**Kick-off memo: hurricane lantern**

Farmers, campers and households without reliable power need a light that they can carry outdoors in bad weather and leave burning all night. We will make a hurricane lantern: a portable kerosene wick lantern with a glass globe and a carrying handle.

**Use**
- Stays alight in gusts of 15 m/s, and gives at least 4 candela.
- Burns 16 hours on one filling, at full flame.
- Stands on a table or hangs from a hook. The handle takes an 80 N jerk without a lasting bend.
- Lives outdoors, in rain, soot and spilt kerosene.
- The glass is protected from knocks. If someone grabs the protection and lifts, it must not come off below 30 N.
- For lighting, one finger raises the glass with 15 N or less. It stays up by itself, with at least 20 mm clear above the burner.
- Finger and thumb set the flame, with no more than 0.1 N·m.
- The user changes glass and wick without tools.

**Limits**
- Height with the handle up: 520 mm. Width: 210 mm.
- Empty mass: 1.2 kg.

**Must fit**
- The common trade globe: 168 mm tall, 92 mm foot, 116 mm bulge, 87 mm bead below a 72 mm neck, 235 g.
- The standard 5/8 inch flat wick, 15.9 x 2 mm.

**Business**
- 50,000 a year.
- This is a cheap product. Where two answers both work, the cheaper one wins.
- We are a general metalware works with presses, machining, casting, moulding, tube and wire forming, welding, soldering, plating and painting. Glass, textiles, fasteners, springs, rubber and turned parts come from the usual suppliers.

## Design

## What a windy night asks for

Sixteen hours at an estimated 25 ml an hour needs 400 ml of kerosene. With 490 ml aboard, the full lantern weighs 1.05 + 0.49 × 0.8 = 1.44 kg, or 14 N. The 80 N jerk is therefore the load that sizes handle and frame. A hand on the guard is the second case, and I design its latches for 40 N. The third is heat: I expect about 250 °C at the burner's cone and 220 °C at the head.

## Feeding a flame that gusts cannot upset

A plain lantern draws its air from below and lets it out above. A gust that reaches only one of these openings can drive the draught backwards. I join them instead: a hollow frame takes warm air from above the globe and leads it down to the burner, so a gust presses on both sides of the flame.

The frame could carry only fresh air, kept apart from the spent gas. That gives a brighter flame, but it needs a separate chimney and air jacket in the head, and it burns more fuel. My tank allows 490 / 16 = 30.6 ml an hour. The warm-air frame should give 5 to 8 candela, with fewer pieces. Whether 4 remain behind the amber globe isn't shown; if not, the glass must be clear.

The centre tube has a 23 mm bore, 415 mm². The two side tubes have 12.8 mm bores, 257 mm² together, so the inlet is 1.6 times as large as the ducts it feeds.

## One seam round the kerosene

A rolled tank wall with a soldered lap is the cheapest container, but the whole lap would stand in fuel. I draw a seamless pot, 134 mm inside, and put a dry jacket round it. The jacket costs about π × 141 × 40 × 0.46 mm³ of steel, or 64 g, which the mass limit allows. The only seam round the fuel is the deck's, folded and soldered over the flanges of pot and jacket.

Filled about 34.7 mm deep, to the middle of the filler neck's tilted lower end, the pot holds π × 67² × 34.7 = 490 ml. The burner's floor stands at 47.3 mm, above a brim-full tank at about 43 mm, and a 1.5 mm hole in it drains drips back.

## A frame that is also the ducting

The side tubes are 14 x 0.6 mm steel and lean inward by 5 degrees. They run outside the glass, and with the guard outside them the lantern is 189 mm wide. Their feet lie in troughs in the deck and enter the air chamber.

Under the jerk each tube carries 40 N, at most 36 mm from the chamber wall: 40 × 36 / 81 mm³ = 18 MPa. The bail is 4.4 mm S355 wire. If the ears gave its hooks no sideways hold, its peak would see 40 × 60.7 / 8.4 mm³ = 290 MPa, against a yield of 355 MPa. The tight bend there raises that 1.34 times, to 389 MPa, which is over yield. How far the ears reduce it isn't worked out, so the bail must go to 5 mm wire: 278 MPa, bend included.

Soft solder would not last at the head, so I silver-braze it. The cooler joints below are soft-soldered.

## Getting a match to the wick

A side lever could lift the globe. For 47 mm of lift over a quarter turn it needs a crank of 47 / (2 × sin 45°) = 33 mm, a pivot and a link, and it pushes on one side only. I pull from the top instead. A ring on a flat spring strap raises the canopy, and two side wires hang the globe plate from it.

At 47 mm of lift the plate's underside is at 116 mm and the cone's top at 93.5 mm, which leaves 22.5 mm. The frame stops the canopy at 49.5 mm. This travel puts the cap's top at 348.5 mm and leaves 171 mm of the height limit for the bail, which needs 122 mm.

The strap is 5.5 x 0.6 mm stainless spring steel. Three kinks in each leg catch on the top cap: one holds the globe down, one holds it at 47 mm and one at 26 mm. I estimate 8 to 10 N at the ring, and 8.6 N of hold at the top catch for a carrier of 3.5 N.

The 26 mm catch is for changing the glass. At 47 mm the centre tube stands 15 mm inside the globe's neck. At 26 mm it is clear, and plate and globe can tip back on the wires' hooks.

## Setting the flame

Two star wheels on one spindle reach through slots in the wick tube and squeeze the 2 mm wick to 1.2 mm against the far wall. The pinch feeds the wick and holds the setting, so there is no spring. At 0.1 N·m the spindle's thinnest section, the 2 mm knob spigot, sees 64 MPa.

The cone turns 18 degrees under two lugs on the air chamber and locks the burner in its socket. With the cone off, the burner lifts out by its baffle, which stands 7.5 mm above the chamber.

## Guarding the glass

Three 3.5 mm wire rings are clipped and soldered to two channel strips, which sit on the side tubes. As the tubes converge upward, the cage wedges on its way down. A slotted spring leaf in each strip then snaps over a stud on the tube. With both tabs pulled out, the guard lifts off over the bail.

## Processes for 50,000 a year

- **Drawn sheet** (deck, pot, canopy, globe plate, chamber, burner cups, caps): DC01 steel of 0.38 to 0.61 mm, with rounded corners. The filler neck is drawn brass. Neck and cap plug have a coarse 3 mm thread rolled in.
- **Rolled sheet**: the jacket is blanked, rolled, hemmed, beaded and flanged.
- **Bent tube**: the bends have radii of 45 and 56 mm, at least three tube diameters, over a mandrel.
- **Stamped strip** (clips, ears, ferrules, guides, guard strips, latches): one thickness each, from progressive tools.
- **Wire forming**: bail, rings, side wires, holder and strap.
- **Cold heading**: spindle and guard studs.

Soft-soldered steel is tinned first. The outside is painted.

Globe, wick, seam rivet, M3 screw and nut are bought.

## Building it up

1. Close the jacket's lap and drop in the pot.
2. Solder socket, filler neck and air chamber to the deck, then seam and solder the deck on. Test for leaks.
3. Weld globe holder and side wires to the canopy, slide it on the centre tube and add the cap.
4. Fit ears, ferrules and studs to the side tubes. Braze the head and solder the feet.
5. Thread the strap through the cap and weld its feet to the canopy, where the dome is open to the electrodes.
6. Spring the side wires into the plate, then solder on their guides.
7. Fit burner, wick and cone under the raised plate, then the globe.
8. Add bail, filler cap and guard.

## Against the brief

- **Height, width, empty mass**: met, at 471 mm, 189 mm and 1.05 kg against 520 mm, 210 mm and 1.2 kg.
- **Trade globe and wick**: met. The seat is 94 mm wide for the 92 mm foot, the holder 73 mm for the 72 mm neck, and the wick tube 16.4 x 2.2 mm inside.
- **Clear height for lighting**: met, 22.5 mm against 20 mm.
- **Glass and wick without tools**: met. The guard comes off first for the glass.
- **Standing and hanging**: met, on the jacket's 140 mm hem and by the bail's peak.
- **Knocks on the glass**: to be tested. The rings stand 6 mm outside its bulge.
- **16 hours**: to be tested. 490 / 25 gives 19.6 hours.
- **15 m/s gusts, 4 candela, life outdoors**: to be tested.
- **15 N at the ring, staying up, 0.1 N·m at the knob**: to be tested.
- **80 N on the handle**: not shown with 4.4 mm wire, to be tested with 5 mm. I will prove it at 100 N.
- **30 N on the guard**: to be tested for staying on. Lifted by the front of the lowest and widest ring, the full lantern puts 7 N × 92 mm / 4.2 mm³ = 153 MPa in the wire. At 30 N that becomes 329 MPa, and the ring bends. The other two would bend as well, so all three must go to 4 mm S355 wire, which would see at most 220 MPa.
- **Cost**: not costed.

Two weak spots remain. The tank breathes through the burner, so a lantern that is knocked over leaks. Beside a flame that can start a fire, so before release the burner's seat must be sealed, and a full, lit lantern laid on its side must show that what still leaks is safe. The canopy's rim stands 13.2 mm above the glass, more than the 12 mm I would like, and lets more hot gas escape. This stays open until the flame tests show whether it matters; if so, the canopy must come down 1.2 mm.

design.py (build123d, millimetres) builds the pieces and their assembly, and ends with product, the parts list, where each made piece names the folder of its shop programs. Its other words: bodies: what moves as one, the first standing still; joins: how the copies of a body hold; joints: a tree, each at 0 in the pose drawn; after: joints that move first; holds_by: the pair that keeps a setting, or hand, or load; stops: copies that meet at the end of a range; couples: gears, screws, belts and cables; order: each copy with the way it comes from, and how far; show: about six seconds of the product at work; comes_out: pulls right out; slack: loose by nature, but captive; yearly: how many are made in a year; spec: the ratings, loads, sizes and flows of such a product; turn: leaves its place by turning; lead: screwed in along its way; aside: pushed off its place meanwhile. Part 1 of 2:

FILE: design.py
from math import acos, asin, cos, degrees, radians, sin, sqrt, tan

from build123d import *


# Sheet gauges
THIN, SHEET, MEDIUM, STRIP, THICK = 0.38, 0.46, 0.61, 0.76, 0.91
GAP = 0.03  # left for solder
CORNER = 1.5  # usual corner radius of the drawn pieces

# Tank
WALL_R, WALL_H, WALL_RIM_R = 70.5, 39.5, 72
WAIST_Z, WAIST_W, WAIST_DEPTH = 14.5, 8, 1.2
SEAM_AT, LAP, JOGGLE, LAP_H = -109, 18, 6, 37.8  # three angles, and the lap's height
SCREW_Z, RIVET_Z, SCREW_D, RIVET_D, NUT_AF = 7, 32, 3, 2, 5.5
FOOT_HEM, FOOT_FOLD = 3, 1.5 * SHEET  # the wall stands on a hem that is turned inward
FLOOR_Z, POT_R, POT_CORNER = 4.5, 67.5, 5  # the bottom is a seamless pot that holds the fuel, clear of lap, rivet and screw
DOME_R, DECK_Z, DECK_KNEE, DECK_COVE, HEM = 144, 53, 10, 3, 1.2
DOME_Z = WALL_H + SHEET + DECK_COVE - sqrt((DOME_R + DECK_COVE) ** 2 - WALL_R**2)

# Filler
FILLER_TILT, CAP_D, CAP_H, CAP_DISH, CAP_FLUTES = 21, 32, 5.5, 1.8, 48
THREAD_D, THREAD_PITCH, THREAD_DEPTH, THREAD_PLAY = 25, 3, 0.9, 0.2  # a round thread rolled in sheet, off in two turns
THREAD_Z, THREAD_L, FILLER_CORNER = -0.8, 6, 0.7  # measured from the deck
NECK_FLANGE_D, NECK_HOLE_D, NECK_DOWN, NECK_BORE = 31, 27.4, 9, 21  # the tank is filled up to the neck's lower lip
PLUG_DOWN, PLUG_TOP, CAP_Z = 8, 5.5, 4.4
NECK_R, PLUG_R = THREAD_D / 2 + THREAD_PLAY, THREAD_D / 2 - THREAD_DEPTH - THIN  # inside, before the threads are rolled
CORK, CORK_SQUEEZED, CORK_D, CORK_HOLE = 2, 1.6, 30, 24

# Frame
TUBE_D, TUBE_WALL, LEAN = 14, 0.6, 5
TUBE_X, TUBE_X_AT = 83, 100  # the straight's axis, and the height at which it is measured
FOOT_Z, FOOT_BEND, FOOT_END = 57.2, 45, 22
ARCH_Z, ARCH_BEND, ARCH_END = 330, 56, 7
CENTRE_D, CENTRE_WALL, CENTRE_Z, PORT_D = 24, 0.5, (269, 344.8), 25.4 * 9 / 16
FERRULE_D, FERRULE_END, COPE_R = 15, 15, CENTRE_D / 2 + 0.12  # its end is measured from the centre tube's axis
BRIM_Z, BRIM_D, CROWN_H = 342, 28, 6.5
EAR_AT, EAR_W, EAR_REACH, EAR_HOLE, EAR_BORE = 47.5, 15, 17, 7, 14.6
GUIDE_Z, GUIDE_TIP, GUIDE_ROOT, GUIDE_GAP, GUIDE_CHEEK = 146, 6, 11, 3.5, 5.5

# Air chamber and burner
CHAMBER_D, CHAMBER_H, CHAMBER_MOUTH, FLANGE_W = 50, 20.5, 43, 4
LOCK_Z, LOCK_LUG, LOCK_TURN = 68, (3, 1.5), 18  # two lugs, wide and proud, that the cone is turned under
SOCKET_D, SOCKET_H, SOCKET_BORE = 24, 7.5, 19
SHANK_D, SHANK_H, DRAIN_D, DRAIN_Y = SOCKET_D - 0.3, 6.5, 1.5, 6  # the burner's floor stays above a brim-full tank, and drains into it
BODY_D, BODY_RIM_D, BODY_H, LEDGE_H, BODY_AIR_HOLE, BODY_AIR_Z = 34, 40, 18.9, 9.7, 5, 5.3
GRIP_D, GRIP_H, BAFFLE_CRIMP = 32, 7.5, 0.3  # the baffle's top stands out of the chamber, for the fingers
BAFFLE_AIR_HOLE, BAFFLE_HOLES_R, AIR_HOLE_STEP = 4, 12, 30
WICK_W, WICK_T, WICK_TRAVEL = 15.9, 2, (-6, 48)  # standard 5/8 inch flat wick
WICK_Z = (11, 87.5)  # without the tail that lies on the tank's floor
SLEEVE_W, SLEEVE_T, SLEEVE_Z = WICK_W + 0.5, WICK_T + 0.2, (46, 85)
WHEEL_D, WHEEL_T, WHEEL_X, WHEEL_BITE = 10, THICK, 4, 0.9
WHEEL_TEETH = (10, 5.4, 3.7, 0.45)  # count, outer and inner corner, rounding

# Wick knob and cone
BURNER_TURN, SPINDLE_Z, SPINDLE_D, SPINDLE_TAIL = 140, 61, 2.5, 19
COLLAR_D, WHEEL_SEAT_D, WHEEL_SEAT_L, SPIGOT_D, LEAD_IN, KNURL_PRESS = 3.2, 2.7, 1.5, 2, 0.3, 0.08
KNOB_X, KNOB_T, KNOB_TEETH = 62, 1.52, (14, 7.4, 6, 0.75)
WHEEL_HOLE, KNOB_HOLE = WHEEL_SEAT_D - KNURL_PRESS, SPIGOT_D - KNURL_PRESS
BEARING_W, SPINDLE_NOTCH = SPINDLE_D + 0.2, SPINDLE_D + 0.8
SPINDLE_Y, SPIGOT_L = WHEEL_BITE - WICK_T / 2 - WHEEL_D / 2, KNOB_T + 0.5
CONE_D, CONE_H = 36, 19.5
CONE_SKIRT, CONE_PLAY, FLAME_SLOT = 9, 0.6, (24, 7)
LOCK_SLOT_H, LOCK_MOUTH, LOCK_RAMP = 1.5, 4.5, 4  # the ramp, in degrees, wedges under the lug
SEAT_Z = DECK_Z + CHAMBER_H + SHEET  # the cone's shoulder

# Globe and its carrier
PLATE_D, PLATE_Z, PLATE_RIM_D, PLATE_FLARE_Z, PLATE_FLARE = 95, 69, 102, 78, 30
PLATE_HOLE_D, PLATE_HOLES = 2.5, [(32.5, 30), (37.5, 36), (42, 42)]  # radius and count of each circle
LUG_X, LUG_D, LUG_SLOT = 53.8, 9.5, (5.6, 3.8)  # the slot lets the side wire's hook through while the plate lies level
GLOBE_Z, GLOBE_H, GLASS, GLOBE_FOOT_R, GLOBE_NECK_R = PLATE_Z + SHEET, 168, 2, 46.2, 36
GLOBE_SHAPE = [(GLOBE_FOOT_R, 11, 4), (61.5, 34.5, 48), (40, 119.5, 200), (39.5, 151.5, 1.5), (43.5, 154, 4.5), (43.5, 163, 4.5), (GLOBE_NECK_R, 166, 1)]
CANOPY_Z, CANOPY_D, CANOPY_BRIM_R, CANOPY_SLOPE, CANOPY_H = 254.5, 97, 43.5, 27, 11.3
CURL_R, CURL_ANGLE = 1.9, 260
COLLAR_H, COLLAR_BORE = 18.5, CENTRE_D + 0.6
WIRE_D, WIRE_INSET, WIRE_TOP_X, WIRE_KNEES, WIRE_END = 2.5, 15, (42, 46), (247.6, 244.5, 232), 9
WIRE_SLOPE, HOOK_FLAT, WIRE_SEAT, WIRE_TAIL, WIRE_TIP = 30, 0.4, (2, 15), (3, -35), 2  # seat and tail: length and slope
HOLDER_D, HOLDER_Z, HOLDER_ARC, HOLDER_RUN, THUMB_Z = 2, 235.6, (-71, 76.5), 6, 275
STRAP_W, STRAP_T, STRAP_Y, STRAP_BEND, RING_R, RING_Z = 5.5, 0.6, 15, 3, 14, 362
STRAP_FOOT = 9.5  # welded on the open dome, where the electrodes reach
STRAP_SLOT, STRAP_PRESS = (STRAP_W + 0.8, 1.6), 0.4  # both legs press outward in the cap's slots
STRAP_SLOT_Y = STRAP_Y + (STRAP_T - STRAP_SLOT[1]) / 2 - STRAP_PRESS
CATCH_LIFT, CHANGE_LIFT, TIP_ANGLE = 47, 26, 33.5  # raised for lighting and for the wick; half raised, the globe tips out
# Three kinks in each leg: two sit on the cap at these lifts, and the top one, under the cap, holds the globe down
KINK_LAND, KINKS = 2.2, [(BRIM_Z - CATCH_LIFT - 0.3, 1.3, 30, 10), (BRIM_Z - CHANGE_LIFT - 0.5, 1.6, 38, 12), (BRIM_Z - 11, 1.4, 15, 25)]  # foot, height, lower and upper slope
LIFT = ARCH_Z - FERRULE_D / 2 - CANOPY_Z - COLLAR_H

# Bail, measured from its hooks
BAIL_D, BAIL_STEM, BAIL_NECK, BAIL_PEAK = 4.4, 19.5, (11, 122.5), 142
BOW_R, BOW_Z, BOW_ARC = 68, 55, (-24, 76)
HOOK_R, HOOK_ANGLE, HOOK_TAIL = 4.8, 200, 11.5

# Guard
GUARD_D, GUARD_R, GUARD_Z, GUARD_PITCH, GUARD_END, GUARD_CORNER = 3.5, 66, 174, 48.5, 6, 7
STRIP_L, STRIP_BACK, STRIP_WING, STRIP_ANGLE = 120, 9, 7.5, 60
CLIP_W, CLIP_L = 6, 12
LATCH_W, LATCH_L, LATCH_LAP, LATCH_TAB, LATCH_FREE = 4.8, 33, 7, (4, 35), 2  # a leaf in each strip; its tab's length and slope, its preload in degrees
STUD_D, STUD_H, STUD_SHANK, STUD_AT, LATCH_SLOT = 2.5, 1.2, 1.6, -56.5, (5.5, 2.8)  # along the tube from the middle ring
GUARD_OFF = 360  # the lift that clears the bail


def tube_x(z):
    return TUBE_X - (z - TUBE_X_AT) * tan(radians(LEAN))


def polar(r, angle):
    return Vector(r * cos(radians(angle)), r * sin(radians(angle)))


def rounded(*corners):
    """Straights and arcs through corners; each is a point followed by its radius."""
    points = [Vector(c[:-1]) for c in corners]
    edges, here = [], points[0]
    for before, corner, after, c in zip(points, points[1:], points[2:], corners[1:]):
        a, b = (corner - before).normalized(), (after - corner).normalized()
        reach = c[-1] * tan(radians(a.get_angle(b)) / 2)
        if (corner - a * reach - here).dot(a) > 1e-4:
            edges.append(Edge.make_line(here, corner - a * reach))
        here = corner + b * reach
        edges.append(Edge.make_tangent_arc(corner - a * reach, a, here))
    return edges + [Edge.make_line(here, points[-1])]


def walk(start, heading, *moves):
    """Straights (a length) and arcs (radius, degrees to the left), one after the other."""
    edges, here, way = [], Vector(start), polar(1, heading)
    for move in moves:
        edges.append(JernArc(here, way, *move, mode=Mode.PRIVATE).edge() if isinstance(move, tuple) else Edge.make_line(here, here + way * move))
        here, way = edges[-1] @ 1, edges[-1] % 1
    return edges


def beside(line, t):
    """The same line, t to its left."""
    rows = [[e @ u + Vector(0, 0, t).cross(e % u) for u in (0, 0.5, 1)] for e in line]
    return [Edge.make_line(p[0], p[2]) if e.geom_type == GeomType.LINE else Edge.make_three_point_arc(*p) for e, p in zip(line, rows)]


def band(line, t):
    """The section of a sheet that lies on the left of a line (on the right, if t is negative)."""
    far = beside(line, t)
    return Face(Wire([*line, *far, Edge.make_line(line[0] @ 0, far[0] @ 0), Edge.make_line(line[-1] @ 1, far[-1] @ 1)]))


def shell(line, t):
    """A round sheet piece under its upper face, which runs from the axis outward."""
    with BuildPart() as p:
        with BuildSketch(Plane.XZ):
            add(band(line, -t))
        revolve(axis=Axis.Z)
    return p.part


def rod(line, d, wall=0):
    with BuildPart() as p:
        with BuildSketch(Plane(line[0] @ 0, z_dir=line[0] % 0)):
            Circle(d / 2)
            if wall:
                Circle(d / 2 - wall, mode=Mode.SUBTRACT)
        sweep(path=Wire(line))
    return p.part


def pierce(holes, reach=3):
    """Plugs that cut round holes, each given as (diameter, place, direction)."""
    return Part([Solid.make_cylinder(d / 2, 2 * reach, Plane(Vector(at) - Vector(way) * reach, z_dir=way)) for d, at, way in holes])


# ---- Tank

def wall_line(r=WALL_R, notched=False):
    """The outside, from the hem over the waist to the flange that lies in the deck's seam."""
    hem = [] if notched else walk((r - 2 * FOOT_FOLD, FOOT_HEM), -90, FOOT_HEM - FOOT_FOLD, (FOOT_FOLD, 180))
    top = [(r, LAP_H, 0)] if notched else [(r, WALL_H - 2 * SHEET, 0.4), (WALL_RIM_R, WALL_H - 2 * SHEET, 0)]
    return hem + rounded((r, FOOT_FOLD, 0), (r, WAIST_Z - WAIST_W / 2, 6), (r - WAIST_DEPTH, WAIST_Z, 6), (r, WAIST_Z + WAIST_W / 2, 6), *top)


SEAM_HOLES = [(d + 0.2, polar(WALL_R, LAP / 2) + (0, 0, z), polar(1, LAP / 2)) for d, z in ((SCREW_D, SCREW_Z), (RIVET_D, RIVET_Z))]
LAP_R = WALL_R + SHEET + GAP


def make_tank_wall():
    """A dry jacket round the pot. The outer end steps over the inner one, and is notched to clear hem and seam."""
    def section(line, angle):
        return Rot(Z=angle) * (Plane.XZ * band(line, SHEET))

    with BuildPart() as p:
        revolve(section(wall_line(), LAP + JOGGLE), Axis.Z, 360 - JOGGLE - 0.05)
        loft([section(wall_line(LAP_R, True), LAP), section(wall_line(WALL_R, True), LAP + JOGGLE)], ruled=True)
        revolve(section(wall_line(LAP_R, True), 0), Axis.Z, LAP)
        add(pierce(SEAM_HOLES), mode=Mode.SUBTRACT)
    return p.part


def bottom_line():
    r, top = POT_R - SHEET, WALL_H - FLOOR_Z
    return rounded((0, 0, 0), (r, 0, POT_CORNER), (r, top, CORNER + 1), (WALL_RIM_R, top, 0))


def make_tank_bottom():
    return shell(bottom_line(), SHEET)


def deck_line(seamed=True):
    """A flat top, a spherical dome, and a brim that is folded under the flanges of pot and wall."""
    a0 = degrees(acos((DECK_Z - DECK_KNEE - DOME_Z) / (DOME_R - DECK_KNEE)))
    a1 = degrees(asin(WALL_R / (DOME_R + DECK_COVE)))
    fold = 2 * SHEET + GAP
    hem = [(fold, -180), HEM] if seamed else [(fold, -90), HEM + radians(90) * (fold - SHEET / 2)]
    return walk((0, 0), 0, (DOME_R - DECK_KNEE) * sin(radians(a0)), (DECK_KNEE, -a0), (DOME_R, a0 - a1), (DECK_COVE, a1), WALL_RIM_R + 0.1 - WALL_R, *hem)


FILLER_WAY = Vector(0, -sin(radians(FILLER_TILT)), cos(radians(FILLER_TILT)))
FILLER_AT = Vector(0, 0, DOME_Z) + FILLER_WAY * sqrt(DOME_R**2 - (NECK_HOLE_D / 2) ** 2)
DECK_HOLES = [(SOCKET_D + 3, (0, 0, 0), (0, 0, 1)), (NECK_HOLE_D, FILLER_AT - (0, 0, DECK_Z), FILLER_WAY)]


def troughs(r):
    """The beds of the side tubes in the deck."""
    with BuildPart() as p:
        with BuildSketch(Plane.XY.offset(FOOT_Z - DECK_Z)):
            with GridLocations(2 * FOOT_END + 40, 0, 2, 1):
                SlotCenterToCenter(40, 2 * r)
            split(bisect_by=Plane.XZ)
        revolve(axis=Axis((0, 0, FOOT_Z - DECK_Z), (1, 0, 0)))
    return p.part


def deck_shell(line):
    r, under = TUBE_D / 2 + GAP, beside(line[:3], -SHEET)
    with BuildPart() as room:
        with BuildSketch(Plane.XZ):
            with BuildLine():
                add(under)
                Polyline(under[-1] @ 1, (0, (under[-1] @ 1).Y), under[0] @ 0)
            make_face()
        revolve(axis=Axis.Z)
    with BuildPart() as p:
        add(shell(line, SHEET))
        add(troughs(r + SHEET) & room.part)
        add(troughs(r), mode=Mode.SUBTRACT)
    return p.part


def make_deck(seamed=True):
    with BuildPart() as p:
        add(deck_shell(deck_line(seamed)))
        add(pierce(DECK_HOLES), mode=Mode.SUBTRACT)
    return p.part


def make_rivet():
    with BuildPart() as p:
        with BuildSketch(Plane.XZ):
            with BuildLine():
                Polyline((1.75, 0), (RIVET_D / 2, 0), (RIVET_D / 2, -1), (1.75, -1))
                RadiusArc((1.75, -1), (0, -2.2), 1.88)
                Line((0, -2.2), (0, 1.2))
                RadiusArc((0, 1.2), (1.75, 0), 1.88)
            make_face()
        revolve(axis=Axis.Z)
    return p.part


def make_seam_screw():
    with BuildPart() as p:
        with BuildSketch():
            RegularPolygon(NUT_AF / 2, 6, major_radius=False)
        extrude(amount=2)
        Cylinder(SCREW_D / 2, 4, align=(Align.CENTER, Align.CENTER, Align.MAX))
    return p.part


def make_seam_nut():
    with BuildPart() as p:
        with BuildSketch():
            RegularPolygon(NUT_AF / 2, 6, major_radius=False)
            Circle(SCREW_D / 2, mode=Mode.SUBTRACT)
        extrude(amount=2.4)
    return p.part


# ---- Filler

def thread_face(r, way):
    """A cylinder with a round thread raised on it (way 1) or sunk in it (-1), which runs out at each end as a lead-in."""
    steps = round(8 * THREAD_L / THREAD_PITCH)
    with BuildPart() as p:
        for k in range(steps + 1):
            swing = THREAD_DEPTH / 2 * min(1, k / 3, (steps - k) / 3)
            with BuildSketch(Plane.XY.offset(THREAD_Z - THREAD_L * k / steps)):
                with Locations(polar(swing, -45 * k)):
                    Circle(r + way * swing)
        loft()
    return p.part


def threaded(line, r, way):
    """A drawn piece whose wall, of inside radius r, has the thread rolled in."""
    with BuildPart() as p:
        add(shell(line, THIN))
        with Locations((0, 0, THREAD_Z - THREAD_L / 2)):
            Cylinder(THREAD_D, THREAD_L, mode=Mode.SUBTRACT)
        add(thread_face(r + THIN, way) - thread_face(r, way))
    return p.part


def neck_line():
    return rounded((0, -NECK_DOWN, 0), (NECK_R, -NECK_DOWN, 1), (NECK_R, THIN, FILLER_CORNER + THIN), (NECK_FLANGE_D / 2, THIN, 0))


NECK_HOLES = [(NECK_BORE, (0, 0, -NECK_DOWN), (0, 0, 1))]


def make_filler_neck(rolled=True):
    with BuildPart() as p:
        add(threaded(neck_line(), NECK_R, -1) if rolled else shell(neck_line(), THIN))
        add(pierce(NECK_HOLES, 1), mode=Mode.SUBTRACT)
    return p.part


def cap_line():
    top, r = MEDIUM + CAP_DISH, CAP_D / 2
    return rounded((0, MEDIUM, 0), (r - 3.6, MEDIUM, 1), (r - 2.2, top, 1.3), (r, top, 1.3), (r, top - CAP_H, 0))


def flutes():
    with BuildPart() as p:
        with PolarLocations(CAP_D / 2 + 0.45, CAP_FLUTES):
            Cylinder(0.6, 2 * CAP_H)
    return p.part


def make_filler_cap():
    with BuildPart() as p:
        add(shell(cap_line(), MEDIUM))
        add(flutes(), mode=Mode.SUBTRACT)
    return p.part


def plug_line():
    """A cup with a shoulder for the gasket, and a rim that centres it in the cap's skirt."""
    rim, shoulder = CAP_D / 2 - MEDIUM - GAP - THIN, 2 * THIN + CORK_SQUEEZED
    return rounded((0, THIN - PLUG_DOWN, 0), (PLUG_R, THIN - PLUG_DOWN, FILLER_CORNER), (PLUG_R, shoulder, FILLER_CORNER + THIN), (rim, shoulder, FILLER_CORNER), (rim, PLUG_TOP, 0))


def make_cap_plug():
    return threaded(plug_line(), PLUG_R, 1)


def make_gasket():
    with BuildPart() as p:
        with BuildSketch():
            Circle(CORK_D / 2)
            Circle(CORK_HOLE / 2, mode=Mode.SUBTRACT)
        extrude(amount=CORK)
    return p.part


# ---- Frame

def side_tube_line():
    return rounded((FOOT_END, 0, FOOT_Z, 0), (tube_x(FOOT_Z), 0, FOOT_Z, FOOT_BEND), (tube_x(ARCH_Z), 0, ARCH_Z, ARCH_BEND), (ARCH_END, 0, ARCH_Z, 0))


def on_tube(z, out=0):
    """A place that leans with the right side tube, out from its axis, at height z."""
    return Pos(tube_x(z) + out / cos(radians(LEAN)), 0, z) * Rot(Y=-LEAN)


STUD_PLACE = on_tube(GUARD_Z) * Pos(TUBE_D / 2, 0, STUD_AT) * Rot(Y=90)
STUD_HOLE = (STUD_SHANK + 0.1, STUD_PLACE.position, STUD_PLACE.z_axis.direction)


def make_side_tube():
    with BuildPart() as p:
        add(rod(side_tube_line(), TUBE_D, TUBE_WALL))
        add(pierce([STUD_HOLE]), mode=Mode.SUBTRACT)
    return p.part


PORTS = [(PORT_D, (s * (CENTRE_D / 2 - 2), 0, ARCH_Z - CENTRE_Z[0]), (s, 0, 0)) for s in (1, -1)]


def make_centre_tube():
    with BuildPart() as p:
        add(rod([Edge.make_line((0, 0, 0), (0, 0, CENTRE_Z[1] - CENTRE_Z[0]))], CENTRE_D, CENTRE_WALL))
        add(pierce(PORTS), mode=Mode.SUBTRACT)
    return p.part


def ferrule_line():
    """The outside of a socket round the tube's end."""
    return walk((-0.5, -FERRULE_D / 2), 0, 0.5, (FERRULE_D / 2, 351), 0.5)


def make_ferrule():
    with BuildPart() as p:
        extrude(band(ferrule_line(), THIN), FERRULE_END, dir=(0, 0, 1))
        Cylinder(COPE_R, 2 * FERRULE_D, rotation=(0, 90, 0), mode=Mode.SUBTRACT)  # coped to the centre tube
    return p.part


def top_cap_line():
    r = CENTRE_D / 2 + GAP + MEDIUM
    return rounded((0, CROWN_H, 0), (5, CROWN_H, 20), (r, 3.5, 1.5), (r, 0, 0.8), (STRAP_Y + 4, 0, 0))


def make_top_cap():
    with BuildPart() as p:
        add(shell(top_cap_line(), MEDIUM))
        with BuildSketch():
            Circle(BRIM_D / 2)
            RectangleRounded(STRAP_W + 4.5, 2 * STRAP_Y + 4, 2)
            with GridLocations(0, 2 * STRAP_SLOT_Y, 1, 2):
                Rectangle(*STRAP_SLOT, mode=Mode.SUBTRACT)
        extrude(amount=2 * CROWN_H, both=True, mode=Mode.INTERSECT)
    return p.part


def ear_line():
    """The face that lies on the tube; the two tabs point along x."""
    r, bend = EAR_BORE / 2, 2 * THICK
    turn = degrees(acos((bend + GAP) / (r + bend)))
    tab = EAR_REACH + EAR_W / 2 - (r + bend) * sin(radians(turn))
    return walk((EAR_REACH + EAR_W / 2, -GAP), 180, tab, (bend, turn), (r, -180 - 2 * turn), (bend, turn), tab)


def make_ear():
    with BuildPart() as p:
        extrude(band(ear_line(), THICK), EAR_W / 2, both=True)
        with BuildSketch(Plane.XZ):
            SlotCenterToCenter(2 * EAR_REACH, EAR_W)
            with Locations((EAR_REACH, 0)):
                Circle(EAR_HOLE / 2, mode=Mode.SUBTRACT)
        extrude(amount=EAR_BORE, both=True, mode=Mode.INTERSECT)
    return p.part


def guide_line(flare=60, foot=4.2):
    """A loop round the side wire, and two feet on the tube, which stands at the origin."""
    y, out = GUIDE_GAP / 2, polar(1, 90 - flare)
    x = (y * out.Y - TUBE_D / 2 - GAP) / out.X
    toe, tip = Vector(x, y) + polar(foot, flare), -WIRE_INSET - y
    return rounded((toe.X, -toe.Y, 0), (x, -y, 2 * MEDIUM), (tip, -y, y), (tip, y, y), (x, y, 2 * MEDIUM), (toe.X, toe.Y, 0))

def make_wire_guide():
    with BuildPart() as p:
        extrude(band(guide_line(), MEDIUM), GUIDE_ROOT / 2, both=True)
        with BuildSketch(Plane.XZ):
            half = [(0, GUIDE_ROOT), (GUIDE_CHEEK - WIRE_INSET, GUIDE_ROOT), (-WIRE_INSET, GUIDE_TIP), (-2 * WIRE_INSET, GUIDE_TIP)]
            Polygon(*[(x, h / 2) for x, h in half], *[(x, -h / 2) for x, h in half[::-1]], align=None)
        extrude(amount=TUBE_D, both=True, mode=Mode.INTERSECT)
    return p.part


# ---- Air chamber and burner: x runs along the spindle

def chamber_line():
    r = CHAMBER_D / 2
    return rounded((0, CHAMBER_H, 0), (r, CHAMBER_H, CORNER + 1), (r, SHEET, CORNER), (r + FLANGE_W, SHEET, 0))


CHAMBER_HOLES = [(CHAMBER_MOUTH, (0, 0, CHAMBER_H), (0, 0, 1))]
CHAMBER_HOLES += [(TUBE_D + 0.1, polar(CHAMBER_D / 2 - 0.7, a) + (0, 0, FOOT_Z - DECK_Z), polar(1, a)) for a in (-BURNER_TURN, 180 - BURNER_TURN)]


def make_air_chamber(lugs=True):
    with BuildPart() as p:
        add(shell(chamber_line(), SHEET))
        with BuildSketch():  # the flange is cut away beside the tubes
            Circle(CHAMBER_D)
            Rectangle(2 * CHAMBER_D, TUBE_D + 1, rotation=-BURNER_TURN, mode=Mode.SUBTRACT)
            Circle(CHAMBER_D / 2 + GAP)
        extrude(amount=CHAMBER_H + 1, both=True, mode=Mode.INTERSECT)
        add(pierce(CHAMBER_HOLES, 4), mode=Mode.SUBTRACT)
        with BuildSketch(Plane.YZ):  # the spindle drops into this notch, which keys the burner
            with Locations((SPINDLE_Y, SPINDLE_Z - DECK_Z + CHAMBER_H / 2)):
                SlotCenterToCenter(CHAMBER_H, SPINDLE_NOTCH, rotation=90)
        extrude(amount=CHAMBER_D, mode=Mode.SUBTRACT)
        if lugs:  # lanced out of the wall, in front and behind
            (width, proud), low = LOCK_LUG, (Align.MIN, Align.CENTER, Align.MIN)
            with Locations((0, 0, LOCK_Z - DECK_Z)), PolarLocations(CHAMBER_D / 2 - SHEET - 0.1, 2, 90 - BURNER_TURN):
                Box(2 * SHEET, width, SHEET + proud, align=low, mode=Mode.SUBTRACT)
                Box(SHEET + 0.1 + proud, width, SHEET, align=low)
    return p.part


def socket_line():
    r = SOCKET_D / 2
    return rounded((0, -SOCKET_H, 0), (r, -SOCKET_H, CORNER), (r, 0, CORNER), (r + FLANGE_W, 0, 0))


SOCKET_Z = DECK_Z + THIN
SOCKET_HOLES = [(SOCKET_BORE, (0, 0, -SOCKET_H), (0, 0, 1))]


def make_socket():
    with BuildPart() as p:
        add(shell(socket_line(), THIN))
        add(pierce(SOCKET_HOLES), mode=Mode.SUBTRACT)
    return p.part


def body_line():
    """Shank, shoulder, air wall, and a ledge that the baffle is crimped under."""
    shank, r, rim = [d / 2 - SHEET for d in (SHANK_D, BODY_D, BODY_RIM_D)]
    return rounded((0, SHEET - SHANK_H, 0), (shank, SHEET - SHANK_H, CORNER), (shank, SHEET, CORNER + SHEET), (r, SHEET, CORNER),
                   (r, LEDGE_H + SHEET, 1 + SHEET), (rim, LEDGE_H + SHEET, 1), (rim, BODY_H, 0))


AIR_ANGLES = range(AIR_HOLE_STEP // 2, 360, AIR_HOLE_STEP)
BODY_HOLES = [(BODY_AIR_HOLE, at + (0, 0, BODY_AIR_Z), at.normalized()) for at in [polar(BODY_D / 2, a) for a in AIR_ANGLES] if abs(at.Y - SPINDLE_Y) > BODY_AIR_HOLE]
BODY_HOLES += [(DRAIN_D, (0, DRAIN_Y, -SHANK_H), (0, 0, 1))]
SLEEVE_SLOT = (SLEEVE_W + 2 * THIN + 0.2, SLEEVE_T + 2 * THIN + 0.2)


def make_burner_body():
    with BuildPart() as p:
        add(shell(body_line(), SHEET))
        add(pierce(BODY_HOLES, 2), mode=Mode.SUBTRACT)
        with BuildSketch(Plane.YZ):  # the spindle, with its wheels on, drops into two notches, which the baffle closes
            with Locations((SPINDLE_Y, SPINDLE_Z - SOCKET_Z + BODY_H / 2)):
                SlotCenterToCenter(BODY_H, BEARING_W, rotation=90)
        extrude(amount=BODY_D, both=True, mode=Mode.SUBTRACT)
        with BuildSketch():
            SlotOverall(*SLEEVE_SLOT)
        extrude(amount=-BODY_H, mode=Mode.SUBTRACT)
    return p.part


BAFFLE_Z = SEAT_Z - SHEET


def baffle_line(crimped=True):
    """A grip, a shoulder that the cone holds down, and a skirt that is rolled in under the body's ledge."""
    r, fold = BODY_RIM_D / 2 + GAP + SHEET, 1 + 2 * SHEET + GAP
    knee = (r, SOCKET_Z + LEDGE_H + 1 + SHEET - BAFFLE_Z)
    edge = [(fold, -90), BAFFLE_CRIMP] if crimped else [BAFFLE_CRIMP + radians(90) * (fold - SHEET / 2)]
    return rounded((0, GRIP_H, 0), (GRIP_D / 2, GRIP_H, CORNER), (GRIP_D / 2, 0, 1), (r, 0, 3 * SHEET), (*knee, 0)) + walk(knee, -90, *edge)


BAFFLE_HOLES = [(BAFFLE_AIR_HOLE, polar(BAFFLE_HOLES_R, a) + (0, 0, GRIP_H), (0, 0, 1)) for a in AIR_ANGLES]


def make_baffle(crimped=True):
    with BuildPart() as p:
        add(shell(baffle_line(crimped), SHEET))
        add(pierce(BAFFLE_HOLES), mode=Mode.SUBTRACT)
        with BuildSketch():
            SlotOverall(*SLEEVE_SLOT)
        extrude(amount=2 * GRIP_H, mode=Mode.SUBTRACT)
    return p.part


def sleeve_line():
    """The inside of the wick tube; its seam lies opposite the wheels."""
    r, flat = SLEEVE_T / 2, SLEEVE_W - SLEEVE_T
    return walk((GAP, r), 0, flat / 2 - GAP, (r, -180), flat, (r, -180), flat / 2 - GAP)


WHEEL_SLOT = (WHEEL_T + 0.6, 8.5)


def make_wick_tube():
    with BuildPart() as p:
        extrude(band(sleeve_line(), THIN), SLEEVE_Z[1] - SLEEVE_Z[0], dir=(0, 0, 1))
        with BuildSketch(Plane.XZ):
            with Locations(*[(s * WHEEL_X, SPINDLE_Z - SLEEVE_Z[0]) for s in (1, -1)]):
                RectangleRounded(*WHEEL_SLOT, 0.3)
        extrude(amount=SLEEVE_T, mode=Mode.SUBTRACT)
    return p.part


def make_wick():
    with BuildPart() as p:
        with BuildSketch():
            SlotOverall(WICK_W, WICK_T)
        extrude(amount=WICK_Z[1] - WICK_Z[0])
    return p.part


def star(count, outer, inner, rounding):
    """Corners of a toothed disc, each with its radius."""
    return [(*tuple(polar(inner if k % 2 else outer, k * 180 / count))[:2], rounding) for k in range(2 * count)]


def toothed_disc(teeth, hole, t):
    with BuildPart() as p:
        with BuildSketch() as s:
            Polygon(*[c[:2] for c in star(*teeth)], align=None)
            fillet(s.vertices(), teeth[-1])
            Circle(hole / 2, mode=Mode.SUBTRACT)
        extrude(amount=t)
    return p.part


def make_star_wheel():
    return toothed_disc(WHEEL_TEETH, WHEEL_HOLE, WHEEL_T)


def make_knob():
    return toothed_disc(KNOB_TEETH, KNOB_HOLE, KNOB_T)


COLLAR_END = WHEEL_X - WHEEL_T / 2


def spindle_profile():
    """A wheel slips on from each end, and is pressed over its knurled seat up to the collar; the knob has a knurled spigot."""
    r, seat, tip = SPINDLE_D / 2, COLLAR_END + WHEEL_SEAT_L, KNOB_X + SPIGOT_L
    steps = [(COLLAR_D / 2, COLLAR_END), (WHEEL_SEAT_D / 2, COLLAR_END), (WHEEL_SEAT_D / 2, seat), (r, seat + LEAD_IN)]
    tail = [(0, -SPINDLE_TAIL), (r - LEAD_IN, -SPINDLE_TAIL), (r, LEAD_IN - SPINDLE_TAIL)]
    spigot = [(r, KNOB_X), (SPIGOT_D / 2, KNOB_X), (SPIGOT_D / 2, tip - LEAD_IN), (SPIGOT_D / 2 - LEAD_IN, tip), (0, tip)]
    return [*tail, *[(x, -z) for x, z in steps[::-1]], *steps, *spigot]


def make_spindle():
    with BuildPart() as p:
        with BuildSketch(Plane.XZ):
            Polygon(*spindle_profile(), align=None)
        revolve(axis=Axis.Z)
    return p.part


def cone_line():
    r, skirt = CONE_D / 2, (CHAMBER_D + CONE_PLAY) / 2 + SHEET
    return rounded((0, CONE_H, 0), (r, CONE_H, r - 0.5), (r, 0, CORNER), (skirt, 0, CORNER + 1), (skirt, -CONE_SKIRT, 0))


def lock_slot():
    """Corners (x, z) of a bayonet slot in the skirt, as it lies over its lug."""
    z, end, mouth = LOCK_Z - SEAT_Z, -LOCK_LUG[0] / 2, polar(CHAMBER_D / 2, LOCK_TURN).Y - LOCK_MOUTH / 2
    ramp = [(x, z - (x - end) * tan(radians(LOCK_RAMP))) for x in (end - 0.3, mouth)]
    return [*ramp, (mouth, -CONE_SKIRT - 0.3), (mouth + LOCK_MOUTH, -CONE_SKIRT - 0.3), (mouth + LOCK_MOUTH, z + LOCK_SLOT_H), (ramp[0][0], z + LOCK_SLOT_H)]


def make_cone():
    with BuildPart() as p:
        add(shell(cone_line(), SHEET))
        for side in (1, -1):
            with BuildSketch(Plane.XZ):
                Polygon(*[(side * x, z) for x, z in lock_slot()], align=None)
            extrude(amount=CHAMBER_D, dir=(0, side, 0), mode=Mode.SUBTRACT)
        with BuildSketch():
            SlotOverall(*FLAME_SLOT, rotation=BURNER_TURN)
        extrude(amount=2 * CONE_H, mode=Mode.SUBTRACT)
    return p.part


# ---- Globe and carrier

def flare_z(r):
    return PLATE_FLARE_Z - GLOBE_Z + (r - PLATE_D / 2) * tan(radians(PLATE_FLARE))


def plate_line():
    r, seat, end = PLATE_D / 2 - SHEET, SEAT_Z + SHEET - GLOBE_Z, LUG_X + LUG_D / 2 + 1
    return rounded((0, seat, 0), (CHAMBER_D / 2 + 0.5, seat, 2), (CHAMBER_D / 2 + 4, 0, CORNER), (r, 0, 1), (r, flare_z(r), 2), (end, flare_z(end), 0))


PLATE_PIERCED = [(CONE_D + 4, (0, 0, SEAT_Z - GLOBE_Z), (0, 0, 1))]
PLATE_PIERCED += [(PLATE_HOLE_D, polar(r, k * 360 / n), (0, 0, 1)) for r, n in PLATE_HOLES for k in range(n)]


def make_globe_plate():
    with BuildPart() as p:
        add(shell(plate_line(), SHEET))
        with BuildSketch():
            Circle(PLATE_RIM_D / 2)
            SlotCenterToCenter(2 * LUG_X, LUG_D)
            with GridLocations(2 * LUG_X, 0, 2, 1):
                SlotOverall(*LUG_SLOT, mode=Mode.SUBTRACT)
        extrude(amount=20, both=True, mode=Mode.INTERSECT)
        add(pierce(PLATE_PIERCED), mode=Mode.SUBTRACT)
    return p.part


def globe_line():
    """The outside, from the foot over belly, waist and bead to the neck."""
    return rounded((GLOBE_FOOT_R - 0.8, 0, 0), (GLOBE_FOOT_R, 2, 3), *GLOBE_SHAPE, (GLOBE_NECK_R, GLOBE_H, 0))


def make_globe():
    return shell(globe_line(), -GLASS)


def canopy_line(curled=True):
    """Collar, dome, brim and rolled rim."""
    r, knee, brim = COLLAR_BORE / 2 + MEDIUM, Vector(CANOPY_BRIM_R, 0) + polar(15, 180 - CANOPY_SLOPE), (CANOPY_D / 2 - CURL_R, 0)
    rim = [(CURL_R, -CURL_ANGLE)] if curled else [(CURL_R, -90), radians(CURL_ANGLE - 90) * (CURL_R - MEDIUM / 2)]
    return rounded((r, COLLAR_H, 0), (r, CANOPY_H, 2), (knee.X, knee.Y, 50), (CANOPY_BRIM_R, 0, 3), (*brim, 0)) + walk(brim, 0, *rim)


def canopy_z(r):
    """Height of the dome's upper face near the brim."""
    return CANOPY_Z + (CANOPY_BRIM_R - r) * tan(radians(CANOPY_SLOPE))


HOLDER_R = GLOBE_NECK_R + HOLDER_D / 2 + 0.5
FRONT_LEG, REAR_LEG = [polar(HOLDER_R, a) + polar(HOLDER_RUN, a + turn) for a, turn in zip(HOLDER_ARC, (-90, 90))]
CANOPY_SLOTS = [(HOLDER_D + 1.4, HOLDER_D + 1, s * FRONT_LEG.X, FRONT_LEG.Y + 0.4) for s in (1, -1)]  # length, width, x, y
CANOPY_SLOTS += [(2 * REAR_LEG.X + HOLDER_D + 1.2, HOLDER_D + 1.2, 0, REAR_LEG.Y)]


def make_canopy(curled=True):
    with BuildPart() as p:
        add(shell(canopy_line(curled), MEDIUM))
        with BuildSketch():
            for length, width, x, y in CANOPY_SLOTS:
                with Locations((x, y)):
                    SlotOverall(length, width)
        extrude(amount=COLLAR_H, mode=Mode.SUBTRACT)
    return p.part


def holder_line():
    """Two half rings on the globe's bead, a thumb loop behind, and two ends that lie on the canopy."""
    (x0, y0, _), (x1, y1, _), step = FRONT_LEG, REAR_LEG, (HOLDER_ARC[1] - HOLDER_ARC[0]) / 4
    ring = [polar(HOLDER_R / cos(radians(step)), HOLDER_ARC[0] + step * k) for k in (1, 3)]
    top, end = canopy_z(FRONT_LEG.length) + HOLDER_D / 2 / cos(radians(CANOPY_SLOPE)), polar(WIRE_END, CANOPY_SLOPE)
    half = [(x0, y0 + end.X, top + end.Y, 0), (x0, y0, top, 3), (x0, y0, HOLDER_Z, 3.5), *[(c.X, c.Y, HOLDER_Z, HOLDER_R) for c in ring],
            (x1, y1, HOLDER_Z, 3.5), (x1, y1, THUMB_Z, x1)]
    return rounded(*half, *[(-x, y, z, r) for x, y, z, r in half[::-1]])


def make_globe_holder():
    return rod(holder_line(), HOLDER_D)


LUG_EDGE = Vector(LUG_X + LUG_SLOT[0] / 2, GLOBE_Z + flare_z(LUG_X + LUG_SLOT[0] / 2) - SHEET / cos(radians(PLATE_FLARE)))
HOOK_AT = LUG_EDGE + polar(WIRE_D / 2 + GAP, WIRE_SEAT[1] - 90)  # the wire's middle where the plate hangs and tips on it


def side_wire_line():
    """The top lies under the canopy. The foot is sprung through the plate's lug; its seat rises outward, so the load draws it home."""
    under, (inner, outer) = (MEDIUM + WIRE_D / 2) / cos(radians(CANOPY_SLOPE)), WIRE_TOP_X
    top = [(x, canopy_z(x) - under, r) for x, r in ((inner - WIRE_END, 0), (inner, 3))] + [(outer, WIRE_KNEES[0], 3), (outer, WIRE_KNEES[1], 5)]
    throat = HOOK_AT - polar(HOOK_FLAT + WIRE_D / tan(radians(WIRE_SLOPE - WIRE_SEAT[1]) / 2), WIRE_SEAT[1])
    shoulder, hump = Vector(tube_x(WIRE_KNEES[2]) - WIRE_INSET, WIRE_KNEES[2]), HOOK_AT + polar(*WIRE_SEAT)
    knee, tail = Axis(shoulder, polar(1, 90 + LEAN)).intersect(Axis(throat, polar(1, WIRE_SLOPE))), hump + polar(*WIRE_TAIL)
    foot = [(c.X, c.Y, 10) for c in (shoulder, knee)] + [(c.X, c.Y, WIRE_D) for c in (throat, hump, tail, tail + (WIRE_TIP, 0))]
    return rounded(*[(x, 0, z, r) for x, z, r in top + foot])


def make_side_wire():
    return rod(side_wire_line(), WIRE_D)


def strap_line():
    """From the front foot over the pull ring to the rear foot. The feet lie on the canopy's dome, well below the kinks."""
    dome = beside(canopy_line(), STRAP_T / 2)[2]
    heel = dome @ 0 + (dome % 0) * (STRAP_Y - (dome @ 0).X) / (dome % 0).X + (0, CANOPY_Z)
    toe, neck = heel + (dome % 0) * STRAP_FOOT, polar(RING_R, -30) + (0, RING_Z) + polar(4, 240)
    bends = [(heel.X, heel.Y)]
    for z, h, lower, upper in KINKS:
        land = z + h / tan(radians(lower))
        bends += [(STRAP_Y, z), (STRAP_Y + h, land), (STRAP_Y + h, land + KINK_LAND), (STRAP_Y, land + KINK_LAND + h / tan(radians(upper)))]
    bends += [(STRAP_Y, BRIM_Z + 2.8), (neck.X, neck.Y)]
    leg = [(toe.X, toe.Y, 0), *[(y, z, STRAP_BEND) for y, z in bends], (RING_R * tan(radians(60)), RING_Z + RING_R, RING_R)]
    return rounded(*[(0, -y, z, r) for y, z, r in leg], *[(0, y, z, r) for y, z, r in leg[::-1]])


def make_lift_strap():
    line = strap_line()
    with BuildPart() as p:
        with BuildSketch(Plane(line[0] @ 0, x_dir=(1, 0, 0), z_dir=line[0] % 0)):
            Rectangle(STRAP_W, STRAP_T)
        sweep(path=Wire(line))
    return p.part


# ---- Bail and guard

ARCH_CENTRE = side_tube_line()[3].arc_center
EAR_PLACE = Pos(ARCH_CENTRE) * Rot(Y=-EAR_AT) * Pos(ARCH_BEND - (EAR_BORE - TUBE_D) / 2 + GAP, 0, 0)
EYE = (EAR_PLACE * Pos(EAR_REACH, 0, 0)).position
BAIL_Z = EYE.Z + (EAR_HOLE + EAR_W) / 4


def bail_line(hook=HOOK_ANGLE, tail=HOOK_TAIL):
    """It swings about the x axis, through the middle of both hooks."""
    x, y = EYE.X, -HOOK_R
    turn = [polar(HOOK_R / cos(radians(hook / 4)), 180 + hook * k / 4) for k in (3, 1)]
    end = polar(HOOK_R, 180 + hook) + polar(tail, 270 + hook)
    bow = polar(BOW_R / cos(radians(BOW_ARC[1] - BOW_ARC[0]) / 2), sum(BOW_ARC) / 2) + (0, BOW_Z)
    half = [(x, end.X, end.Y, 0), *[(x, c.X, c.Y, HOOK_R) for c in turn], (x, y, BAIL_STEM, 10), (bow.X, y, bow.Y, BOW_R), (BAIL_NECK[0], y, BAIL_NECK[1], 11)]
    return rounded(*half, (0, y, BAIL_PEAK, 6.5), *[(-x, y, z, r) for x, y, z, r in half[::-1]])


def make_bail(*hook):
    return rod(bail_line(*hook), BAIL_D)


GUARD_OUT = STRIP_BACK + STRIP + GUARD_D / 2 + GAP  # from the tube's axis to the wire's
GUARD_LEVELS = [GUARD_Z + k * GUARD_PITCH for k in (-1, 0, 1)]


def guard_line(z):
    """Round in front of the globe and behind it, and drawn out to the tubes; the ends meet under a clip."""
    x = tube_x(z) + GUARD_OUT / cos(radians(LEAN))
    end = Vector(x, GUARD_END)
    y = GUARD_R / sin(acos(GUARD_R / end.length) + asin(GUARD_END / end.length))
    half = [(x, GUARD_END, GUARD_CORNER), (0, y, GUARD_R), (-x, GUARD_END, GUARD_CORNER)]
    return rounded((x, 0.1, 0), *half, *[(a, -b, r) for a, b, r in half[::-1]], (x, -0.1, 0))


def make_lower_ring():
    return rod(guard_line(GUARD_LEVELS[0]), GUARD_D)


def make_middle_ring():
    return rod(guard_line(GUARD_LEVELS[1]), GUARD_D)


def make_upper_ring():
    return rod(guard_line(GUARD_LEVELS[2]), GUARD_D)


def strip_line():
    """A channel whose wings lie on the tube, which stands at the origin."""
    y = (TUBE_D / 2 - STRIP_BACK * cos(radians(STRIP_ANGLE))) / sin(radians(STRIP_ANGLE))
    tip = Vector(STRIP_BACK, y) + polar(STRIP_WING, 90 + STRIP_ANGLE)
    return rounded((tip.X, tip.Y, 0), (STRIP_BACK, y, STRIP), (STRIP_BACK, -y, STRIP), (tip.X, -tip.Y, 0))


def make_guard_strip():
    with BuildPart() as p:
        extrude(band(strip_line(), STRIP), STRIP_L / 2, both=True)
    return p.part


def clip_line():
    r = GUARD_D / 2 + GAP
    return rounded((-CLIP_L / 2, 0, 0), (-r, 0, 2 * SHEET), (-r, 2 * r - GAP, r), (r, 2 * r - GAP, r), (r, 0, 2 * SHEET), (CLIP_L / 2, 0, 0))


def make_guard_clip():
    with BuildPart() as p:
        extrude(band(clip_line(), SHEET), CLIP_W / 2, both=True)
    return p.part


LATCH_ROOT = LATCH_L - STRIP_L / 2
LATCH_SLOT_AT = STUD_AT + (LATCH_SLOT[0] - LATCH_SLOT[1]) / 2


def latch_line():
    """The face toward the tube, from the weld in the strip down to the finger tab; y runs up the tube."""
    heel = Vector(TUBE_D / 2, -STRIP_L / 2)
    tab = heel + polar(LATCH_TAB[0], LATCH_TAB[1] - 90)
    return rounded((STRIP_BACK - THIN, LATCH_ROOT + LATCH_LAP, 0), (STRIP_BACK - THIN, LATCH_ROOT, 5), (heel.X, heel.Y, 2), (tab.X, tab.Y, 0))


def make_guard_latch():
    with BuildPart() as p:
        extrude(band(latch_line(), THIN), LATCH_W / 2, both=True)
        with BuildSketch(Plane.YZ):
            with Locations((LATCH_SLOT_AT, 0)):
                SlotOverall(*LATCH_SLOT)
        extrude(amount=TUBE_D, mode=Mode.SUBTRACT)
    return p.part

def make_guard_stud():
    with BuildPart() as p:
        Cylinder(STUD_D / 2, STUD_H, align=(Align.CENTER, Align.CENTER, Align.MIN))
        Cylinder(STUD_SHANK / 2, STUD_H, align=(Align.CENTER, Align.CENTER, Align.MAX))
    return p.part


SIDES = [Rot(Z=0), Rot(Z=180)]
BURNER = Rot(Z=BURNER_TURN)
SPINDLE = BURNER * Pos(0, SPINDLE_Y, SPINDLE_Z) * Rot(Y=90)
FILLER = Pos(FILLER_AT) * Rot(X=FILLER_TILT)
SEAM = Rot(Z=SEAM_AT + LAP / 2)

if __name__ == "__main__":
    tube, ferrule, ear, guide, wheel = make_side_tube(), make_ferrule(), make_ear(), make_wire_guide(), make_star_wheel()
    wire, strip, clip, latch, stud = make_side_wire(), make_guard_strip(), make_guard_clip(), make_guard_latch(), make_guard_stud()
    assembly = Compound(children=[
        Rot(Z=SEAM_AT) * make_tank_wall(),  # Tank wall-1
        SEAM * Pos(LAP_R, 0, RIVET_Z) * Rot(Y=90) * make_rivet(),  # Rivet-1
        SEAM * Pos(WALL_R - SHEET - 0.07, 0, SCREW_Z) * Rot(0, -90, 90) * make_seam_screw(),  # Seam screw-1
        SEAM * Pos(LAP_R, 0, SCREW_Z) * Rot(Y=90) * make_seam_nut(),  # Seam nut-1
        Pos(0, 0, FLOOR_Z) * make_tank_bottom(),  # Tank bottom-1
        Pos(0, 0, DECK_Z) * make_deck(),  # Deck-1
        FILLER * make_filler_neck(),  # Filler neck-1
        FILLER * Pos(0, 0, THIN - (CORK - CORK_SQUEEZED) / 2) * make_gasket(),  # Gasket-1
        FILLER * make_cap_plug(),  # Cap plug-1
        FILLER * Pos(0, 0, CAP_Z) * make_filler_cap(),  # Filler cap-1
        Pos(0, 0, SOCKET_Z) * make_socket(),  # Socket-1
        BURNER * Pos(0, 0, DECK_Z) * make_air_chamber(),  # Air chamber-1
        *[side * tube for side in SIDES],  # Side tube
        *[side * Pos(0, 0, ARCH_Z) * Rot(0, 90, 0) * ferrule for side in SIDES],  # Ferrule
        *[side * EAR_PLACE * ear for side in SIDES],  # Ear
        *[side * on_tube(GUIDE_Z) * guide for side in SIDES],  # Wire guide
        Pos(0, 0, CENTRE_Z[0]) * make_centre_tube(),  # Centre tube-1
        Pos(0, 0, BRIM_Z) * make_top_cap(),  # Top cap-1
        BURNER * Pos(0, 0, SOCKET_Z) * make_burner_body(),  # Burner body-1
        BURNER * Pos(0, 0, SLEEVE_Z[0]) * make_wick_tube(),  # Wick tube-1
        BURNER * Pos(0, 0, BAFFLE_Z) * make_baffle(),  # Baffle-1
        BURNER * Pos(0, 0, WICK_Z[0]) * make_wick(),  # Wick-1
        SPINDLE * make_spindle(),  # Spindle-1
        SPINDLE * Pos(0, 0, KNOB_X) * make_knob(),  # Knob-1
        *[SPINDLE * Pos(0, 0, s * WHEEL_X - WHEEL_T / 2) * Rot(Z=90) * wheel for s in (1, -1)],  # Star wheel
        Pos(0, 0, SEAT_Z) * make_cone(),  # Cone-1
        Pos(0, 0, GLOBE_Z) * make_globe_plate(),  # Globe plate-1
        Pos(0, 0, GLOBE_Z) * make_globe(),  # Globe-1
        Pos(0, 0, CANOPY_Z) * make_canopy(),  # Canopy-1
        Location() * make_globe_holder(),  # Globe holder-1
        *[side * wire for side in SIDES],  # Side wire
        Location() * make_lift_strap(),  # Lift strap-1
        Pos(0, 0, BAIL_Z) * make_bail(),  # Bail-1
        Pos(0, 0, GUARD_LEVELS[0]) * make_lower_ring(),  # Lower ring-1
        Pos(0, 0, GUARD_LEVELS[1]) * make_middle_ring(),  # Middle ring-1
        Pos(0, 0, GUARD_LEVELS[2]) * make_upper_ring(),  # Upper ring-1
        *[side * on_tube(GUARD_Z) * strip for side in SIDES],  # Guard strip
        *[side * on_tube(z, GUARD_OUT) * Rot(-90, 0, -90) * Pos(0, -GUARD_D / 2 - GAP, 0) * clip for side in SIDES for z in GUARD_LEVELS],  # Guard clip
        *[side * on_tube(GUARD_Z) * Rot(X=90) * latch for side in SIDES],  # Guard latch
        *[side * STUD_PLACE * stud for side in SIDES],  # Guard stud
    ])

BRONZE, BLACK, TIN = "#4a402a paint", "#232326 paint", "tin"
UP, ALONG_SPINDLE, OUT_OF_SEAM = [0, 0, 1], polar(1, BURNER_TURN), polar(1, SEAM_AT + LAP / 2)


def made(name, finish, material="steel DC01", **more):
    return {name: {"folder": name.lower().replace(" ", "_"), "material": material, "finish": finish, **more}}


def put(name, way, travel):
    return {"put": [name], "from": way, "travel": travel}


def raised(lift, names):
    return {name: [0, 0, lift] for name in names}


RINGS = ["Lower ring-1", "Middle ring-1", "Upper ring-1"]
CLIPS = [(f"Guard clip-{3 * side + k + 1}", f"Guard strip-{side + 1}", ring, 1 - 2 * side) for side in (0, 1) for k, ring in enumerate(RINGS)]
HANGER = ["Canopy-1", "Lift strap-1", "Globe holder-1", "Side wire-1", "Side wire-2"]
CARRIER = [*HANGER, "Globe plate-1"]
CAP_TURN = 3 * 360
WICK_TURN = [round(degrees(mm / (WHEEL_D / 2 - WHEEL_BITE))) for mm in WICK_TRAVEL]

product = {
    "name": "Hurricane lantern",
    "yearly": 50000,
    "pieces": {
        # Beads, curls, lanced lugs and rolled threads are formed before assembly; deck, baffle and bail are closed in place.
        **made("Tank wall", BLACK), **made("Tank bottom", BLACK), **made("Deck", BRONZE, set=True),
        "Rivet": {"bought": "RIVET 2x1", "finish": "blackened steel"}, "Seam screw": {"bought": "ISO4017 M3x4"}, "Seam nut": {"bought": "ISO4032 M3"},
        **made("Filler neck", "brass", "brass C260"), **made("Gasket", "cork", "cork"),
        **made("Filler cap", BRONZE), **made("Cap plug", TIN),
        **made("Socket", TIN), **made("Air chamber", BLACK),
        **made("Side tube", BRONZE, "mild steel S235"), **made("Centre tube", BRONZE, "mild steel S235"), **made("Ferrule", BRONZE),
        **made("Top cap", BRONZE), **made("Ear", BRONZE), **made("Wire guide", BLACK),
        **made("Burner body", TIN), **made("Baffle", TIN, set=True), **made("Wick tube", "brass", "brass C260"), **made("Cone", "blackened steel"),
        **made("Spindle", "blackened steel", "bolt steel 23MnB4"), **made("Star wheel", "zinc steel"), **made("Knob", "blackened steel"),
        "Wick": {"bought": "flat cotton wick 5/8 inch", "material": "fabric", "finish": "white fabric", "grams": 2},
        "Globe": {"bought": "lantern globe 168 x 92, heat-resisting amber glass", "material": "glass", "finish": "#d6bf80 clear", "grams": 235},
        **made("Globe plate", BLACK), **made("Canopy", BRONZE),
        **made("Globe holder", BLACK, "stainless spring steel 301", flexible=True), **made("Side wire", BLACK, "structural steel S355", flexible=True),
        **made("Lift strap", BLACK, "stainless spring steel 301", flexible=True), **made("Bail", BLACK, "structural steel S355", set=True),
        **made("Lower ring", BLACK, "mild steel S235"), **made("Middle ring", BLACK, "mild steel S235"), **made("Upper ring", BLACK, "mild steel S235"),
        **made("Guard strip", BRONZE), **made("Guard clip", BRONZE),
        **made("Guard latch", BRONZE, "stainless spring steel 301", flexible=True), **made("Guard stud", BRONZE, "cold-heading steel C10C"),
    },
    "bodies": {
        "frame": ["Tank wall-1"],
        "carrier": HANGER,
        "plate": ["Globe plate-1"],
        "globe": ["Globe-1"],
        "spindle": ["Spindle-1", "Knob-1", "Star wheel-1", "Star wheel-2"],
        "wick": ["Wick-1"],
        "cap": ["Filler cap-1", "Cap plug-1", "Gasket-1"],
        "bail": ["Bail-1"],
        "guard": [*RINGS, "Guard strip-1", "Guard strip-2", "Guard latch-1", "Guard latch-2", *[c[0] for c in CLIPS]],
    },
    "joins": [
        # The tank and the cool parts of the frame are tinned and soft-soldered. The only seam round the fuel is the deck's, folded over pot and wall.
        *[["Deck-1", name, how] for name in ("Tank bottom-1", "Tank wall-1") for how in ("crimp", "solder")],
        *[[name, "Tank wall-1", "solder"] for name in ("Rivet-1", "Seam nut-1")],
        *[[name, "Deck-1", "solder"] for name in ("Filler neck-1", "Socket-1", "Air chamber-1")],
        *[[f"Side tube-{n}", name, "solder"] for n in (1, 2) for name in ("Deck-1", "Air chamber-1", f"Ear-{n}", f"Wire guide-{n}", f"Guard stud-{n}")],
        ["Cap plug-1", "Filler cap-1", "solder"],
        # The head is the flue: its seams are hard-soldered by torch, with a silver braze that melts above 620 C.
        *[[f"{name}-{n}", "Centre tube-1", "solder"] for n in (1, 2) for name in ("Side tube", "Ferrule")],
        *[[f"Ferrule-{n}", f"Side tube-{n}", "solder"] for n in (1, 2)], ["Top cap-1", "Centre tube-1", "solder"],
        # The wick tube is soldered at its cool foot, and only guided by the baffle.
        ["Wick tube-1", "Burner body-1", "solder"], ["Baffle-1", "Burner body-1", "crimp"],
        # The cone is turned under the chamber's lugs, and so locks the burner in its socket. Both come out under the raised globe.
        ["Burner body-1", "Socket-1", "rests"], ["Cone-1", "Air chamber-1", "rests"],
        *[[name, "Spindle-1", "press"] for name in ("Knob-1", "Star wheel-1", "Star wheel-2")],
        # Spot welds. They soften the springs, so each lies on a foot behind the bend that takes the load.
        *[[name, "Canopy-1", "weld"] for name in HANGER[1:]], *[[f"Guard latch-{n}", f"Guard strip-{n}", "weld"] for n in (1, 2)],
        *[[clip, name, "solder"] for clip, strip_name, ring, _ in CLIPS for name in (strip_name, ring)],
    ],
